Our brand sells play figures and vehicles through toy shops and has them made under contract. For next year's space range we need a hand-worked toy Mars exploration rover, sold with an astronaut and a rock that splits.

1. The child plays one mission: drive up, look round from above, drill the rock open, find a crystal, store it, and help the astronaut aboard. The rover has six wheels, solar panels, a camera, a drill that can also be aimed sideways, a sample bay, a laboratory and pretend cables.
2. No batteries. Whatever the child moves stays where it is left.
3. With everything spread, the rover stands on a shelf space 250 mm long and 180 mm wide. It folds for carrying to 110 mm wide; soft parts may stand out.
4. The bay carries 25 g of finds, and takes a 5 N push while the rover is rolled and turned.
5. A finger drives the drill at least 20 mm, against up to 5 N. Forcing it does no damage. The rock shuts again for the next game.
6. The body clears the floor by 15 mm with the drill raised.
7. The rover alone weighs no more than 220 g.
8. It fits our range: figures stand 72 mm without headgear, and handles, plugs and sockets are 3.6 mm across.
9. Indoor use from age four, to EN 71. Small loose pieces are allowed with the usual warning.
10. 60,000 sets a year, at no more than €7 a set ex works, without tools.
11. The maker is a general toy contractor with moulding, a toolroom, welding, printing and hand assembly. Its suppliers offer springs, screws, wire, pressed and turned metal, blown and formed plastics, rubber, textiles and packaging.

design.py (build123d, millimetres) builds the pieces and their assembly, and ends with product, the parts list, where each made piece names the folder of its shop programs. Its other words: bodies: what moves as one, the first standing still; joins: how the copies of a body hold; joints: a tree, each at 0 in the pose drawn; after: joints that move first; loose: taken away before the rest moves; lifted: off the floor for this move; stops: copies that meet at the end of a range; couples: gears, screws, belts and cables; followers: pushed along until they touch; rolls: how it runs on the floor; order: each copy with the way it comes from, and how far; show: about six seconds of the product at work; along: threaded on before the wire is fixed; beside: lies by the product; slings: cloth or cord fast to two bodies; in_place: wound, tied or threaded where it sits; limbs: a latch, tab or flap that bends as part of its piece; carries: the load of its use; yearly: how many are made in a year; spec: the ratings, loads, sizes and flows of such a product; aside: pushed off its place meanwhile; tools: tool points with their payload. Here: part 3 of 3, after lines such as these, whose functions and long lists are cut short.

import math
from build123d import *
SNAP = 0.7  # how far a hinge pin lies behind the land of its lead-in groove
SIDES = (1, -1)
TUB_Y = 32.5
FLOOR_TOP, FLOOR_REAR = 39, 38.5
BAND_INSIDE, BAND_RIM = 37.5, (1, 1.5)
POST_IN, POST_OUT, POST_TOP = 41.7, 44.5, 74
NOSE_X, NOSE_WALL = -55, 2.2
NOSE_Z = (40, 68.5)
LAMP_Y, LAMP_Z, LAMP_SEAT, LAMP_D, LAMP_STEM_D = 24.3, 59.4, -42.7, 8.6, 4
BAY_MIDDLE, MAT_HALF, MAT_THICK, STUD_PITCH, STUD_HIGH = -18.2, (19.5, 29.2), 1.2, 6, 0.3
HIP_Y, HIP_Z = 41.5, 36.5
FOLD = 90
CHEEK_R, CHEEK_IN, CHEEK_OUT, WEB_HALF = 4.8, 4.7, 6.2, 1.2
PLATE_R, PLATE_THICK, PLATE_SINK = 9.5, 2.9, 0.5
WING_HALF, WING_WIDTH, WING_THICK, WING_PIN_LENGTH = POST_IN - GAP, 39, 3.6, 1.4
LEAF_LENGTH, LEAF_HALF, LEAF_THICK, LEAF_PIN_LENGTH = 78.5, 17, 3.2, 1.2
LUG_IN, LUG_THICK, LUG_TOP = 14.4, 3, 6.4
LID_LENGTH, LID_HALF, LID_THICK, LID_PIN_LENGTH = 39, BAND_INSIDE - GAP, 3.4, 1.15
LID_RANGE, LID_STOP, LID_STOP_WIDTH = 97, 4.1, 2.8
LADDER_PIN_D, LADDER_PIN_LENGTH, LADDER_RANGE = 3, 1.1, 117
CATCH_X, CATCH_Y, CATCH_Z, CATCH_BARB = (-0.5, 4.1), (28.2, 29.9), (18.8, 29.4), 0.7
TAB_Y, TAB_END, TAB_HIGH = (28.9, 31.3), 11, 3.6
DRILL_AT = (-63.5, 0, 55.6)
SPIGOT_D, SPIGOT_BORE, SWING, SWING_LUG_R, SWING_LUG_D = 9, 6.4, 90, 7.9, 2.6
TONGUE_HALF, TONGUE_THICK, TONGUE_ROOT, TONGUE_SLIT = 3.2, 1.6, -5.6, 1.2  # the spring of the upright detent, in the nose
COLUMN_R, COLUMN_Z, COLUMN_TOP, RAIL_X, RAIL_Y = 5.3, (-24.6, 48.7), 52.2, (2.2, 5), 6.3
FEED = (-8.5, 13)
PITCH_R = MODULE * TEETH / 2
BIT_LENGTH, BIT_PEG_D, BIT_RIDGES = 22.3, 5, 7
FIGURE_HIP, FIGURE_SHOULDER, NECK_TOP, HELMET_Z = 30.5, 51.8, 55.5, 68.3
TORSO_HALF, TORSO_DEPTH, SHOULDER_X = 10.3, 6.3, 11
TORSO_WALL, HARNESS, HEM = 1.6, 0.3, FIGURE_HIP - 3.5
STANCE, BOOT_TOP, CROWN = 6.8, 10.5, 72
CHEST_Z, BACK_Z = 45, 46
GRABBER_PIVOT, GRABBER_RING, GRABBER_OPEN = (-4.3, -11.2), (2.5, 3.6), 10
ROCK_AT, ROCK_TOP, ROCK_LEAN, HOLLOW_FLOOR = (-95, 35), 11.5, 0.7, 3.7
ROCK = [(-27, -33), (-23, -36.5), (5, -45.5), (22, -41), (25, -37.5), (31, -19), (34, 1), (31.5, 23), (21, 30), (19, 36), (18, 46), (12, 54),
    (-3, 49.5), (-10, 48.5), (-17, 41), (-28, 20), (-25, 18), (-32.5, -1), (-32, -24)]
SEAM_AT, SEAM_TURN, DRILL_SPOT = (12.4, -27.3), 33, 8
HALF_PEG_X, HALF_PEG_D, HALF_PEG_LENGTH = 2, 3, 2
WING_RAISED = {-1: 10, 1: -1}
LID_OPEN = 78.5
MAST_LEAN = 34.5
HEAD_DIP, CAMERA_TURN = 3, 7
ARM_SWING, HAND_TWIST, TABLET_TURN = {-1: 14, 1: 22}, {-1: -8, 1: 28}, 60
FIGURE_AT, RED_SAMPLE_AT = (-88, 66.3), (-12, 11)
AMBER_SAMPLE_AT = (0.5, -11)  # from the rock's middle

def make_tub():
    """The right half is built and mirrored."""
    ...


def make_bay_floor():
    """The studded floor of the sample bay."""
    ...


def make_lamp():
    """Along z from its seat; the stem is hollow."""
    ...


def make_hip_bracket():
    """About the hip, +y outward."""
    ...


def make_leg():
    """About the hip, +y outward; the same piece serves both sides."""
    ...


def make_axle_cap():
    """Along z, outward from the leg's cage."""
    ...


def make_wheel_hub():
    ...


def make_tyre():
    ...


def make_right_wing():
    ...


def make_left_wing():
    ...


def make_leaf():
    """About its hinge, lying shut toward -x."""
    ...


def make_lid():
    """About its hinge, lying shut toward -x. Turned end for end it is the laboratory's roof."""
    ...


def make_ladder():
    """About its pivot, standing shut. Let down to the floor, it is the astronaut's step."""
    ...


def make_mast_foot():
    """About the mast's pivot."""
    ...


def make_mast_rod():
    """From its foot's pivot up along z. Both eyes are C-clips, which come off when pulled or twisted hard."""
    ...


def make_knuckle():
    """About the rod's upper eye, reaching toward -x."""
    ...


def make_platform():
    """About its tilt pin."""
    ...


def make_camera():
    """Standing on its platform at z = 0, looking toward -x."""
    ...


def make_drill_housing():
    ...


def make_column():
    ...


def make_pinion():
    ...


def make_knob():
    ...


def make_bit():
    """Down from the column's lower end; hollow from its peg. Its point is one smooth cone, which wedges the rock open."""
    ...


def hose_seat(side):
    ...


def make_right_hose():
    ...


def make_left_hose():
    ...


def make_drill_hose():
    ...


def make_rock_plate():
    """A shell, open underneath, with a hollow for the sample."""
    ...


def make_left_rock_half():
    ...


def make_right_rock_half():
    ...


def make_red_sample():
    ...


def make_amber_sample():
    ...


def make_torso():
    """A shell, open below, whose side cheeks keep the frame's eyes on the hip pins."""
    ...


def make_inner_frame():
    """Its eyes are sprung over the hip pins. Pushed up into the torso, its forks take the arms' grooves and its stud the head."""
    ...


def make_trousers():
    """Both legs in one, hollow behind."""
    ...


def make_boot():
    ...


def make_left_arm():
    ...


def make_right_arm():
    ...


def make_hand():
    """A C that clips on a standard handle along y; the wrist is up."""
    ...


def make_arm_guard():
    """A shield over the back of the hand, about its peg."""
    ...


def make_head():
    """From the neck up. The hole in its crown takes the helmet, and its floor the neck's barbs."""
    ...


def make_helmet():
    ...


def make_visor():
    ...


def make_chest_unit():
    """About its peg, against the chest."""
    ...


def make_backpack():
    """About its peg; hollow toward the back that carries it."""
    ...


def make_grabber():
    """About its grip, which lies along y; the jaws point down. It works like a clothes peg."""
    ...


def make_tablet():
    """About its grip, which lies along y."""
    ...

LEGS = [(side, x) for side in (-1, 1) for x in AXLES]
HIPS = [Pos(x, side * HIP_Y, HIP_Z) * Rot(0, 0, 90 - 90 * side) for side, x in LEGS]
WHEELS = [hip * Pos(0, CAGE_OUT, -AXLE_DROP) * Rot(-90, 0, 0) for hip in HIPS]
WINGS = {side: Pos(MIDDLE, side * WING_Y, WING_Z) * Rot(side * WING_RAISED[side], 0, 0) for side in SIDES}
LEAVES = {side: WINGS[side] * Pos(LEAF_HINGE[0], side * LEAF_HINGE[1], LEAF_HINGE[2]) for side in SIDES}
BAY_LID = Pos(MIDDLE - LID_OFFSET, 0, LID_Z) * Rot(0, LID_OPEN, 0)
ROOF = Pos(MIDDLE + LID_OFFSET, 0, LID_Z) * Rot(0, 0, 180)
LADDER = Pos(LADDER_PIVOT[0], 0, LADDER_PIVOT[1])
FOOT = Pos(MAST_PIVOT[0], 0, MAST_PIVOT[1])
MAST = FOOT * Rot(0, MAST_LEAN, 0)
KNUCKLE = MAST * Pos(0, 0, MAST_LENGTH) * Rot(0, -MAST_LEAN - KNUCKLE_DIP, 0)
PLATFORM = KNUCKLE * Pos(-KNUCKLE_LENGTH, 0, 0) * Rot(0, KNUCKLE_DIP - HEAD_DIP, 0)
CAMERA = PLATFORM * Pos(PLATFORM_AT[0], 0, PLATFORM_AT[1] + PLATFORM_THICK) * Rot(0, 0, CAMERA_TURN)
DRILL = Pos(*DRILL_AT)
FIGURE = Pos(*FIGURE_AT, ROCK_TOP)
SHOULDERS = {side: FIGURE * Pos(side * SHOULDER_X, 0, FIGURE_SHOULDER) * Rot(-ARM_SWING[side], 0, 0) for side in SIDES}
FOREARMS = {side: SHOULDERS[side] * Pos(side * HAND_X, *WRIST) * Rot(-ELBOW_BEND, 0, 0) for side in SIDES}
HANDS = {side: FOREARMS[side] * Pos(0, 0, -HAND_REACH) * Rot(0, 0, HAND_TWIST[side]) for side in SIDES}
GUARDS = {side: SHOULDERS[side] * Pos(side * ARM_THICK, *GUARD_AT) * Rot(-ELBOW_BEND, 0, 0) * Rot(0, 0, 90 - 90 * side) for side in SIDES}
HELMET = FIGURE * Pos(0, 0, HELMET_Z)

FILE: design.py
def leaning(a, b, reach, drop=0):
    """A face that leans on the plate's edge a to b. Its toe is on the floor: so far down the slope from that edge, and so far under the face."""
    tilt = math.degrees(math.asin(ROCK_TOP / math.hypot(reach, drop)) - math.atan2(drop, reach))
    return Pos(*ROCK_AT) * Pos(*a, ROCK_TOP) * Rot(0, 0, math.degrees(math.atan2(b[1] - a[1], b[0] - a[0]))) * Rot(tilt, 0, 0) * Pos(0, -reach)


# The halves lie thrown aside, the right one on its peg. Shut, both stand at SEAM, and the bit is lowered at DRILL_SPOT along its y
HALVES_ASIDE = {-1: leaning(ROCK[-2], ROCK[-1], 24) * Pos(32.5, 29.2) * Rot(0, 0, 102),
    1: leaning(ROCK[2], ROCK[3], 25.5, HALF_PEG_LENGTH) * Pos(-9.3, 1.3) * Rot(0, 0, -5)}
SEAM = Pos(*ROCK_AT) * Pos(*SEAM_AT, ROCK_TOP) * Rot(0, 0, SEAM_TURN)


def at(place, *xyz):
    return [round(v, 3) for v in (place * Pos(*xyz or (0, 0, 0))).position]


def way(place, *xyz):
    return [round(v, 4) for v in (place * Pos(*xyz)).position - place.position]

if __name__ == "__main__":
    bracket, leg, cap, hub, tyre = make_hip_bracket(), make_leg(), make_axle_cap(), make_wheel_hub(), make_tyre()
    lamp, leaf, lid, boot, hand, guard = make_lamp(), make_leaf(), make_lid(), make_boot(), make_hand(), make_arm_guard()
    assembly = Compound(children=[
        make_tub(),  # Tub-1
        Pos(BAY_MIDDLE, 0, FLOOR_TOP) * make_bay_floor(),  # Bay floor-1
        *[Pos(LAMP_SEAT, side * LAMP_Y, LAMP_Z) * Rot(0, -90, 0) * lamp for side in (-1, 1)],  # Lamp
        *[place * bracket for place in HIPS],  # Hip bracket
        *[place * leg for place in HIPS],  # Leg
        *[place * cap for place in WHEELS],  # Axle cap
        *[place * hub for place in WHEELS],  # Wheel hub
        *[place * tyre for place in WHEELS],  # Tyre
        WINGS[-1] * make_left_wing(),  # Left wing-1
        WINGS[1] * make_right_wing(),  # Right wing-1
        *[LEAVES[side] * leaf for side in (-1, 1)],  # Leaf
        BAY_LID * lid,  # Lid-1
        ROOF * lid,  # Lid-2
        LADDER * make_ladder(),  # Ladder-1
        FOOT * make_mast_foot(),  # Mast foot-1
        MAST * make_mast_rod(),  # Mast rod-1
        KNUCKLE * make_knuckle(),  # Knuckle-1
        PLATFORM * make_platform(),  # Platform-1
        CAMERA * make_camera(),  # Twin camera-1
        DRILL * make_drill_housing(),  # Drill housing-1
        DRILL * make_column(),  # Column-1
        DRILL * Pos(0, 0, COLUMN_Z[0]) * make_bit(),  # Bit-1
        DRILL * make_pinion(),  # Pinion-1
        DRILL * make_knob(),  # Knob-1
        DRILL * make_drill_hose(),  # Drill hose-1
        hose_seat(-1) * make_left_hose(),  # Left hose-1
        hose_seat(1) * make_right_hose(),  # Right hose-1
        Pos(*RED_SAMPLE_AT, FLOOR_TOP + MAT_THICK + STUD_HIGH) * make_red_sample(),  # Red sample-1
        Pos(*ROCK_AT) * make_rock_plate(),  # Rock plate-1
        HALVES_ASIDE[-1] * make_left_rock_half(),  # Left rock half-1
        HALVES_ASIDE[1] * make_right_rock_half(),  # Right rock half-1
        Pos(*ROCK_AT) * Pos(*AMBER_SAMPLE_AT, HOLLOW_FLOOR) * make_amber_sample(),  # Amber sample-1
        FIGURE * make_torso(),  # Torso-1
        FIGURE * make_inner_frame(),  # Inner frame-1
        FIGURE * make_trousers(),  # Trousers-1
        *[FIGURE * Pos(side * STANCE, 0, 0) * boot for side in (-1, 1)],  # Boot
        SHOULDERS[-1] * make_right_arm(),  # Right arm-1
        SHOULDERS[1] * make_left_arm(),  # Left arm-1
        *[HANDS[side] * hand for side in (-1, 1)],  # Hand
        *[GUARDS[side] * guard for side in (-1, 1)],  # Arm guard
        FIGURE * Pos(0, 0, NECK_TOP) * make_head(),  # Head-1
        HELMET * make_helmet(),  # Helmet-1
        HELMET * make_visor(),  # Visor-1
        FIGURE * Pos(0, -TORSO_DEPTH - HARNESS, CHEST_Z) * make_chest_unit(),  # Chest unit-1
        FIGURE * Pos(0, TORSO_DEPTH, BACK_Z) * make_backpack(),  # Backpack-1
        HANDS[-1] * make_grabber(),  # Grabber-1
        HANDS[1] * Rot(0, TABLET_TURN, 0) * make_tablet(),  # Tablet-1
    ])


# ---------------------------------------------------------------- product

WHITE, BLUE, RED = "#f2eeea plastic", "#17306e plastic", "#dd1620 plastic"
ORANGE, GREY, BROWN = "#ee7d12 plastic", "#8b8b8d plastic", "#96391c plastic"
POM = "acetal (POM)"
PIECES = {
    "Tub": ("ABS", WHITE), "Bay floor": ("ABS", "#1d1a1a plastic"), "Lamp": ("PC", "#c8121c plastic"),
    "Hip bracket": (POM, GREY), "Leg": ("ABS", WHITE), "Axle cap": (POM, ORANGE), "Wheel hub": ("ABS", ORANGE), "Tyre": ("TPE", "#6f7072 plastic"),
    "Left wing": ("ABS", BLUE), "Right wing": ("ABS", BLUE), "Leaf": ("ABS", BLUE), "Lid": ("ABS", BLUE), "Ladder": ("ABS", RED),
    "Mast foot": ("ABS", WHITE), "Mast rod": (POM, WHITE), "Knuckle": (POM, WHITE), "Platform": ("ABS", WHITE), "Twin camera": (POM, WHITE),
    "Drill housing": ("ABS", RED), "Column": ("ABS", GREY), "Bit": (POM, GREY), "Pinion": (POM, GREY), "Knob": (POM, RED),
    # Silicone is so limp that a hose neither draws the raised drill down nor unfolds a leg
    "Drill hose": ("silicone", RED), "Left hose": ("silicone", RED), "Right hose": ("silicone", RED),
    "Red sample": ("PS", "#a8101a plastic"), "Amber sample": ("PS", "#e08a14 plastic"),
    "Rock plate": ("ABS", BROWN), "Left rock half": ("ABS", BROWN), "Right rock half": ("ABS", BROWN),
    "Torso": ("ABS", WHITE), "Inner frame": (POM, WHITE), "Trousers": ("ABS", WHITE), "Boot": ("ABS", GREY),
    "Right arm": ("ABS", WHITE), "Left arm": ("ABS", WHITE), "Hand": (POM, GREY), "Arm guard": ("ABS", WHITE),
    "Head": ("ABS", "#e9b996 plastic"), "Helmet": ("ABS", WHITE), "Visor": ("PC", "#b8860b plastic"),
    "Chest unit": ("ABS", GREY), "Backpack": ("ABS", "#141c38 plastic"), "Grabber": (POM, "#a9a9ab plastic"), "Tablet": ("ABS", GREY),
}
NAMES = {-1: "left", 1: "right"}
LEG_NAMES = [f"{NAMES[side]} {place}" for side in (-1, 1) for place in ("front", "middle", "rear")]
NUMBERED = list(zip(range(1, 7), LEG_NAMES, LEGS))
ARMS = {-1: (1, "Right arm-1"), 1: (2, "Left arm-1")}
ROCKS = ["Rock plate-1", "Left rock half-1", "Right rock half-1", "Amber sample-1"]
LIMBS = {
    "astronaut's legs": ["Trousers-1", "Boot-1", "Boot-2"], "torso": ["Torso-1", "Inner frame-1", "Chest unit-1", "Backpack-1"],
    "right arm": ["Right arm-1", "Arm guard-1"], "right hand": ["Hand-1", "Grabber-1"],
    "left arm": ["Left arm-1", "Arm guard-2"], "left hand": ["Hand-2", "Tablet-1"],
    "head": ["Head-1", "Helmet-1"], "visor": ["Visor-1"],
}
# How far each goes with the tools in hand
BEND, VISOR_RANGE, LIFTED = [-96, 91], [-2, 56], {"astronaut off rock": 50}
SHOULDER_RANGES, WRIST_RANGES = {-1: [-12, 102], 1: [-15, 100]}, {-1: [-190, 27], 1: [-130, 0]}
DRIVE, APPROACH = 60, 20
WING_FLAT = -1  # degrees, on its ledge
CATCH_PRESSED = 4.4  # degrees
CHEEK_ROOT, CHEEK_SPREAD = TUB_Y - PLATE_SINK + PLATE_THICK - HIP_Y, 4  # where a hip bracket's cheek bends, and by how many degrees
CHEEKS = [(f"{name} {'aft' if side == s else 'fore'} cheek", k, side) for k, name, (s, _) in NUMBERED for side in SIDES]
ASKEW = {"lid": 8, "wing": 5, "leaf": 10}  # degrees, as a panel's first pin goes into its eye
HEAD_STOWED = {"knuckle": 125, "head tilt": -86}
X, Y, Z = [1, 0, 0], [0, 1, 0], [0, 0, 1]


def hinge(name, on, moves, place, axis, span, holds_by):
    return {"name": name, "type": "hinge", "on": on, "moves": moves, "at": at(place), "axis": axis,
        "holds_by": holds_by} | ({"range": span} if span else {})


def askew(copy, place, eye, depth, swing, approach):
    """A panel comes in turned by swing. One pin goes into its closed eye, and the other is then swung down its groove and over the land."""
    x, y, z = (way(swing, *axis) for axis in (X, Y, Z))
    axis, angle = Vector(y[2] - z[1], z[0] - x[2], x[1] - y[0]).normalized(), math.degrees(math.acos((x[0] + y[1] + z[2] - 1) / 2))
    return {"put": [copy], "turn": {"at": at(place, *eye), "axis": way(place, *axis), "angle": round(angle, 1)},
        "path": [way(place * swing, *Vector(eye).normalized() * -depth), approach]}


product = {
    "name": "Toy Mars exploration rover with astronaut and rock",
    "yearly": 60000,
    "pieces": {name: {"folder": name.lower().replace(" ", "_"), "material": material, "finish": finish}
        for name, (material, finish) in PIECES.items()},
    "bodies": {
        "tub": ["Tub-1"],
        **{f"{name} leg": [f"Leg-{k}"] for k, name, _ in NUMBERED},
        **{f"{name} wheel": [f"Axle cap-{k}", f"Wheel hub-{k}", f"Tyre-{k}"] for k, name, _ in NUMBERED},
        "left wing": ["Left wing-1"], "right wing": ["Right wing-1"], "left leaf": ["Leaf-1"], "right leaf": ["Leaf-2"],
        "bay lid": ["Lid-1"], "roof": ["Lid-2"], "ladder": ["Ladder-1"],
        "mast": ["Mast rod-1"], "knuckle": ["Knuckle-1"], "platform": ["Platform-1"], "camera": ["Twin camera-1"],
        "drill": ["Drill housing-1", "Drill hose-1"], "knob": ["Knob-1", "Pinion-1"], "column": ["Column-1", "Bit-1"],
        "rock": ROCKS, **LIMBS,
    },
    "joins": [
        *[[f"Hip bracket-{k}", "Tub-1", "snap"] for k in range(1, 7)],
        *[[f"Axle cap-{k}", f"Wheel hub-{k}", "snap"] for k in range(1, 7)],
        *[[f"Tyre-{k}", f"Wheel hub-{k}", "press"] for k in range(1, 7)],
        ["Bay floor-1", "Tub-1", "press"], ["Lamp-1", "Tub-1", "press"], ["Lamp-2", "Tub-1", "press"], ["Mast foot-1", "Tub-1", "press"],
        *[[f"Leg-{k}", f"Hip bracket-{k}", "snap"] for k in range(1, 7)],
        *[[copy, "Tub-1", "snap"] for copy in ("Lid-1", "Lid-2", "Left wing-1", "Right wing-1")],
        ["Leaf-1", "Left wing-1", "snap"], ["Leaf-2", "Right wing-1", "snap"],
        ["Ladder-1", "Tub-1", "snap"], ["Drill housing-1", "Tub-1", "snap"], ["Pinion-1", "Drill housing-1", "snap"],
        ["Mast rod-1", "Mast foot-1", "snap"], ["Knuckle-1", "Mast rod-1", "snap"],
        ["Platform-1", "Knuckle-1", "snap"], ["Twin camera-1", "Platform-1", "snap"],
        ["Left hose-1", "Leg-3", "press"], ["Right hose-1", "Leg-6", "press"], ["Drill hose-1", "Column-1", "press"],
        ["Red sample-1", "Bay floor-1", "rests"], ["Amber sample-1", "Rock plate-1", "rests"],
        ["Trousers-1", "Inner frame-1", "snap"], ["Head-1", "Inner frame-1", "snap"],
        ["Boot-1", "Trousers-1", "press"], ["Boot-2", "Trousers-1", "press"],
        *[[copy, "Torso-1", "press"] for copy in ("Inner frame-1", "Chest unit-1", "Backpack-1")],
        *[join for k, arm in ARMS.values() for join in ([f"Hand-{k}", arm, "snap"], [f"Arm guard-{k}", arm, "press"])],
        ["Helmet-1", "Head-1", "press"], ["Visor-1", "Helmet-1", "snap"], ["Grabber-1", "Hand-1", "snap"], ["Tablet-1", "Hand-2", "snap"],
        ["Knob-1", "Pinion-1", "snap"],  # when forced, the knob clicks round on the pinion and stays behind its shoulder
        ["Bit-1", "Column-1", "press"],
        ["Drill hose-1", "Drill housing-1", "press"], ["Left hose-1", "Tub-1", "press"], ["Right hose-1", "Tub-1", "press"],
    ],
    "joints": [
        *[hinge(f"{name} hip", "tub", f"{name} leg", HIPS[k - 1], [-side, 0, 0], [0, FOLD], [f"Hip bracket-{k}", f"Leg-{k}"]) | {"lifted": True}
            for k, name, (side, x) in NUMBERED],
        *[{"name": f"{name} wheel", "type": "hinge", "on": f"{name} leg", "moves": f"{name} wheel", "at": at(WHEELS[k - 1]), "axis": Y}
            for k, name, _ in NUMBERED],
        *[hinge(f"{NAMES[side]} wing", "tub", f"{NAMES[side]} wing", WINGS[side], [side, 0, 0],
            [WING_FLAT - WING_RAISED[side], 180 - WING_RAISED[side]], [f"{NAMES[side].title()} wing-1", "Tub-1"]) | {"after": {"bay lid": -LID_OPEN}}
            for side in (-1, 1)],
        *[hinge(f"{NAMES[side]} leaf", f"{NAMES[side]} wing", f"{NAMES[side]} leaf", LEAVES[side], way(LEAVES[side], *Y), [0, 180],
            [f"Leaf-{k}", f"{NAMES[side].title()} wing-1"]) | {"after": {f"{NAMES[side]} wing": WING_FLAT - WING_RAISED[side]}}
            for k, side in ((1, -1), (2, 1))],
        hinge("bay lid", "tub", "bay lid", BAY_LID, Y, [-LID_OPEN, LID_RANGE - LID_OPEN], ["Lid-1", "Tub-1"]),
        hinge("roof", "tub", "roof", ROOF, [0, -1, 0], [0, LID_RANGE], ["Lid-2", "Tub-1"]) | {"after": {"bay lid": -LID_OPEN}},
        hinge("ladder", "tub", "ladder", LADDER, Y, [0, LADDER_RANGE], ["Ladder-1", "Tub-1"])
            | {"after": {"left catch": CATCH_PRESSED, "right catch": CATCH_PRESSED}},
        hinge("mast", "tub", "mast", MAST, Y, [-16 - MAST_LEAN, 96 - MAST_LEAN], ["Mast foot-1", "Mast rod-1"])
            | {"after": {"bay lid": -LID_OPEN, **HEAD_STOWED}},
        hinge("knuckle", "mast", "knuckle", KNUCKLE, Y, [-12, 243], ["Knuckle-1", "Mast rod-1"]),
        hinge("head tilt", "knuckle", "platform", PLATFORM, Y, [-109, 35], ["Knuckle-1", "Platform-1"]),
        hinge("camera pan", "platform", "camera", CAMERA, way(CAMERA, *Z), None, ["Twin camera-1", "Platform-1"]),
        hinge("drill swing", "tub", "drill", DRILL, X, [-SWING, SWING], ["Drill housing-1", "Tub-1"]),
        hinge("knob", "drill", "knob", DRILL, X, [math.degrees(v / PITCH_R) for v in FEED], ["Pinion-1", "Drill housing-1"]),
        {"name": "feed", "type": "slide", "on": "drill", "moves": "column", "at": at(DRILL), "axis": Z, "range": list(FEED)},
        {"name": "way to rock", "type": "slide", "on": "tub", "moves": "rock", "at": [*ROCK_AT, 0], "axis": [-1, 0, 0], "range": [-APPROACH, DRIVE],
            "loose": True, "after": {"knob": 250}},
        {"name": "astronaut off rock", "type": "slide", "on": "rock", "moves": "astronaut's legs", "at": at(FIGURE), "axis": Z,
            "range": [0, LIFTED["astronaut off rock"]], "loose": True},
        hinge("astronaut's hip", "astronaut's legs", "torso", FIGURE * Pos(0, 0, FIGURE_HIP), X, BEND, ["Inner frame-1", "Trousers-1"])
            | {"after": {**LIFTED, "right shoulder": 90, "left shoulder": 90}},
        *[joint for side, (k, arm) in ARMS.items() for name in [NAMES[-side]] for joint in (
            hinge(f"{name} shoulder", "torso", f"{name} arm", SHOULDERS[side], [-1, 0, 0], SHOULDER_RANGES[side], [arm, "Inner frame-1"])
                | {"after": LIFTED},
            hinge(f"{name} wrist", f"{name} arm", f"{name} hand", FOREARMS[side], way(FOREARMS[side], *Z), WRIST_RANGES[side], [f"Hand-{k}", arm])
                | {"after": {**LIFTED, f"{name} shoulder": 45}})],
        hinge("neck", "torso", "head", HELMET, Z, None, ["Head-1", "Inner frame-1"]),
        hinge("visor", "head", "visor", HELMET, [-1, 0, 0], VISOR_RANGE, ["Visor-1", "Helmet-1"]),
    ],
    "stops": [{"joint": "feed", "at": v, "between": ["Column-1", "Pinion-1"]} for v in FEED],
    "couples": [{"follows": "feed", "drive": "knob", "ratio": math.radians(PITCH_R), "between": ["Column-1", "Pinion-1"]}],
    "limbs": [
        *[{"name": f"{NAMES[side]} catch", "of": "Ladder-1", "box": [[CATCH_X[0] - 0.5, min(side * 28, side * 33), CATCH_Z[0] + 0.8],
            [TAB_END + 1, max(side * 28, side * 33), CATCH_Z[1] + 1]], "at": at(LADDER, sum(CATCH_X) / 2, side * sum(CATCH_Y) / 2, CATCH_Z[0] - 2),
            "axis": [side, 0, 0], "range": [0, CATCH_PRESSED]} for side in (-1, 1)],
        *[{"name": name, "of": f"Hip bracket-{k}", "box": [[min(side * 2, side * 7), CHEEK_ROOT + 0.3, -CHEEK_R - 1],
            [max(side * 2, side * 7), CHEEK_R + 1, CHEEK_R + 1]], "at": at(HIPS[k - 1], side * CHEEK_IN, CHEEK_ROOT, 0),
            "axis": [0, 0, -side], "range": [0, CHEEK_SPREAD]} for name, k, side in CHEEKS],
        {"name": "drill detent", "of": "Tub-1", "box": [[NOSE_X - 2, -TONGUE_HALF - 0.3, NOSE_Z[0] - 1],
            [NOSE_X + NOSE_WALL + 1, TONGUE_HALF + 0.3, DRILL_AT[2] + TONGUE_ROOT - 0.6]],
            "at": [NOSE_X + TONGUE_THICK / 2, 0, DRILL_AT[2] + TONGUE_ROOT], "axis": [0, -1, 0], "range": [0, 6]},
        {"name": "grabber jaw", "of": "Grabber-1", "box": [[-5, -11, -39], [5, GRABBER_PIVOT[0], 6]],
            "at": at(HANDS[-1], 0, GRABBER_PIVOT[0], GRABBER_PIVOT[1] + sum(GRABBER_RING) / 2), "axis": way(HANDS[-1], -1, 0, 0),
            "range": [0, GRABBER_OPEN]},
    ],
    "followers": [{"joint": "drill detent", "between": ["drill detent", "Drill housing-1"], "toward": -1},
        *[{"joint": name, "between": [name, f"Leg-{k}"], "toward": -1} for name, k, _ in CHEEKS]],
    "slings": [["Drill hose-1", "drill", "column"], ["Left hose-1", "tub", "left rear leg"], ["Right hose-1", "tub", "right rear leg"]],
    "rolls": {"along": [-1, 0, 0], "wheels": [[f"{name} wheel", f"Tyre-{k}"] for k, name, _ in NUMBERED]},
    "order": [
        {"put": ["Tub-1"]},
        {"put": ["Lamp-1", "Lamp-2"], "from": [-1, 0, 0], "travel": 10},
        *[{"put": [f"Hip bracket-{k}" for k, _, (s, x) in NUMBERED if s == side], "from": [0, side, 0], "travel": 15} for side in (-1, 1)],
        *[step for k, name, (side, x) in NUMBERED for step in (
            {"group": f"{name} wheel", "steps": [{"put": [f"Wheel hub-{k}"]}, {"put": [f"Tyre-{k}"], "from": [0, -side, 0], "travel": 15}]},
            {"put": [f"Leg-{k}"], "from": [0, side, 0], "travel": 20,
                "aside": {cheek: way(HIPS[k - 1], end * SNAP, 0, 0) for cheek, hip, end in CHEEKS if hip == k}},
            {"put": [f"Axle cap-{k}"], "from": [0, side, 0], "travel": 26},
            {"put": [f"@{name} wheel"], "from": [0, -side, 0], "travel": 16})],
        {"put": ["Bay floor-1"], "from": Z, "travel": 32},
        {"put": ["Red sample-1"], "from": Z, "travel": 30},
        # The lids are fitted shut
        askew("Lid-2", ROOF, (0, -BAND_INSIDE, 0), LID_PIN_LENGTH, Rot(ASKEW["lid"], 0, 0), [0, 0, 20]),
        askew("Lid-1", BAY_LID, (0, -BAND_INSIDE, 0), LID_PIN_LENGTH, Rot(0, -LID_OPEN, 0) * Rot(ASKEW["lid"], 0, 0), [0, 0, 20]),
        {"put": ["Ladder-1"], "from": X, "travel": 14},
        *[askew(f"{NAMES[side].title()} wing-1", Pos(WINGS[side].position), (POST_IN, 0, 0), WING_PIN_LENGTH, Rot(0, ASKEW["wing"], 0), [0, 0, 10])
            for side in (-1, 1)],
        # A leaf is pushed in upright from the rear, and then shut
        *[askew(f"Leaf-{k}", LEAVES[side], (0, -side * LUG_IN, 0), LEAF_PIN_LENGTH, Rot(0, 0, -side * ASKEW["leaf"]) * Rot(0, 90, 0), [12, 0, 0])
            for k, side in ((1, -1), (2, 1))],
        {"put": ["Mast foot-1"], "from": Z, "travel": 8},
        {"put": ["Mast rod-1"], "from": way(MAST, *Z), "travel": 14},
        {"put": ["Knuckle-1"], "from": way(MAST, *Z), "travel": 14},
        {"put": ["Platform-1"], "from": way(KNUCKLE, -1, 0, 0), "travel": 10},
        {"put": ["Twin camera-1"], "from": way(CAMERA, *Z), "travel": 8},
        {"group": "drill", "steps": [
            {"put": ["Drill housing-1"]},
            {"put": ["Column-1"], "from": Z, "travel": 50},
            {"put": ["Bit-1"], "from": [0, 0, -1], "travel": 6},
            {"put": ["Pinion-1"], "from": [-1, 0, 0], "travel": 22},
            {"put": ["Knob-1"], "from": [-1, 0, 0], "travel": 6},
            {"put": ["Drill hose-1"], "in_place": "threaded"}]},
        {"put": ["@drill"], "from": [-1, 0, 0], "travel": 14},
        {"put": ["Left hose-1"], "in_place": "threaded"},
        {"put": ["Right hose-1"], "in_place": "threaded"},
        {"put": ["Rock plate-1"], "from": [-1, 0, 0], "travel": 30},
        {"put": ["Amber sample-1", "Left rock half-1", "Right rock half-1"], "from": Z, "travel": 12},
        {"group": "legs", "steps": [{"put": ["Inner frame-1"]}, {"put": ["Trousers-1"], "from": [0, 0, -1], "travel": 10},
            {"put": ["Boot-1", "Boot-2"], "from": [0, 0, -1], "travel": 6}]},
        {"group": "astronaut", "steps": [
            {"put": ["Torso-1"]},
            *[{"put": [arm], "from": [side, 0, 0], "travel": 8} for side, (k, arm) in ARMS.items()],
            {"put": ["@legs"], "from": [0, 0, -1], "travel": 40},
            {"put": ["Chest unit-1"], "from": [0, -1, 0], "travel": 6},
            {"put": ["Backpack-1"], "from": Y, "travel": 6},
            *[step for side, (k, arm) in ARMS.items() for step in (
                {"put": [f"Hand-{k}"], "from": way(HANDS[side], 0, 0, -1), "travel": 8},
                {"put": [f"Arm guard-{k}"], "from": [side, 0, 0], "travel": 5})],
            {"put": ["Head-1"], "from": Z, "travel": 12},
            {"put": ["Helmet-1"], "from": Z, "travel": 24},
            {"put": ["Visor-1"], "from": [0, -1, 0], "travel": 20},
            {"put": ["Grabber-1"], "from": way(HANDS[-1], 0, 0, -1), "travel": 8},
            {"put": ["Tablet-1"], "from": way(HANDS[1], 0, 0, -1), "travel": 6}]},
        {"put": ["@astronaut"], "from": Z, "travel": 20},
    ],
    "beside": ROCKS + sum(LIMBS.values(), []),
    "carries": [{"on": ["Bay floor-1"], "newtons": 5}],
    "tools": [{"on": "Bit-1", "at": at(DRILL, 0, 0, COLUMN_Z[0] - BIT_LENGTH), "payload_kg": 0},
        {"on": "Bay floor-1", "at": [BAY_MIDDLE, 0, FLOOR_TOP + MAT_THICK], "payload_kg": 0.025}],
    "spec": {
        "grams": 184,
        "use": "toy",
        "work": [{"drive": "knob", "by": "finger", "out": "feed", "travel": 20, "newtons": 5}],
    },
    "show": [
        {"move": {"roll": -DRIVE, "way to rock": DRIVE, "knob": 250, "left leaf": 153, "right leaf": 153, "mast": -25, "knuckle": 25,
            "visor": 50, "neck": 40}, "seconds": 0.9},
        {"move": {"camera pan": 70, "head tilt": -25, "drill swing": -50, "right shoulder": 25, "right wrist": 8, "left shoulder": 30,
            "left wrist": -20}, "seconds": 0.5},
        {"move": {"roll": APPROACH, "way to rock": -APPROACH, "camera pan": -45, "drill swing": 22, "visor": 0, "neck": 0}, "seconds": 0.9},
        {"move": {"knob": -160, "astronaut's hip": 10, "right shoulder": 10, "grabber jaw": GRABBER_OPEN}, "seconds": 0.7},
        {"move": {"knob": 250, "camera pan": -CAMERA_TURN, "bay lid": -LID_OPEN, "left catch": CATCH_PRESSED, "right catch": CATCH_PRESSED,
            "astronaut's hip": 0, "grabber jaw": 0}, "seconds": 0.6},
        {"move": {"roll": -DRIVE, "way to rock": DRIVE, "drill swing": 0, "ladder": LADDER_RANGE - 1, "roof": 90}, "seconds": 0.8},
        {"move": {"ladder": 0, "roof": 0, "left leaf": 0, "right leaf": 0, "knob": -170}, "seconds": 0.6},
        {"move": {"left catch": 0, "right catch": 0, **{f"{NAMES[side]} wing": 180 - WING_RAISED[side] for side in SIDES}, **HEAD_STOWED},
            "seconds": 0.7},
        {"move": {"mast": 90 - MAST_LEAN, **{f"{name} hip": FOLD for name in LEG_NAMES}}, "seconds": 0.8},
    ],
}
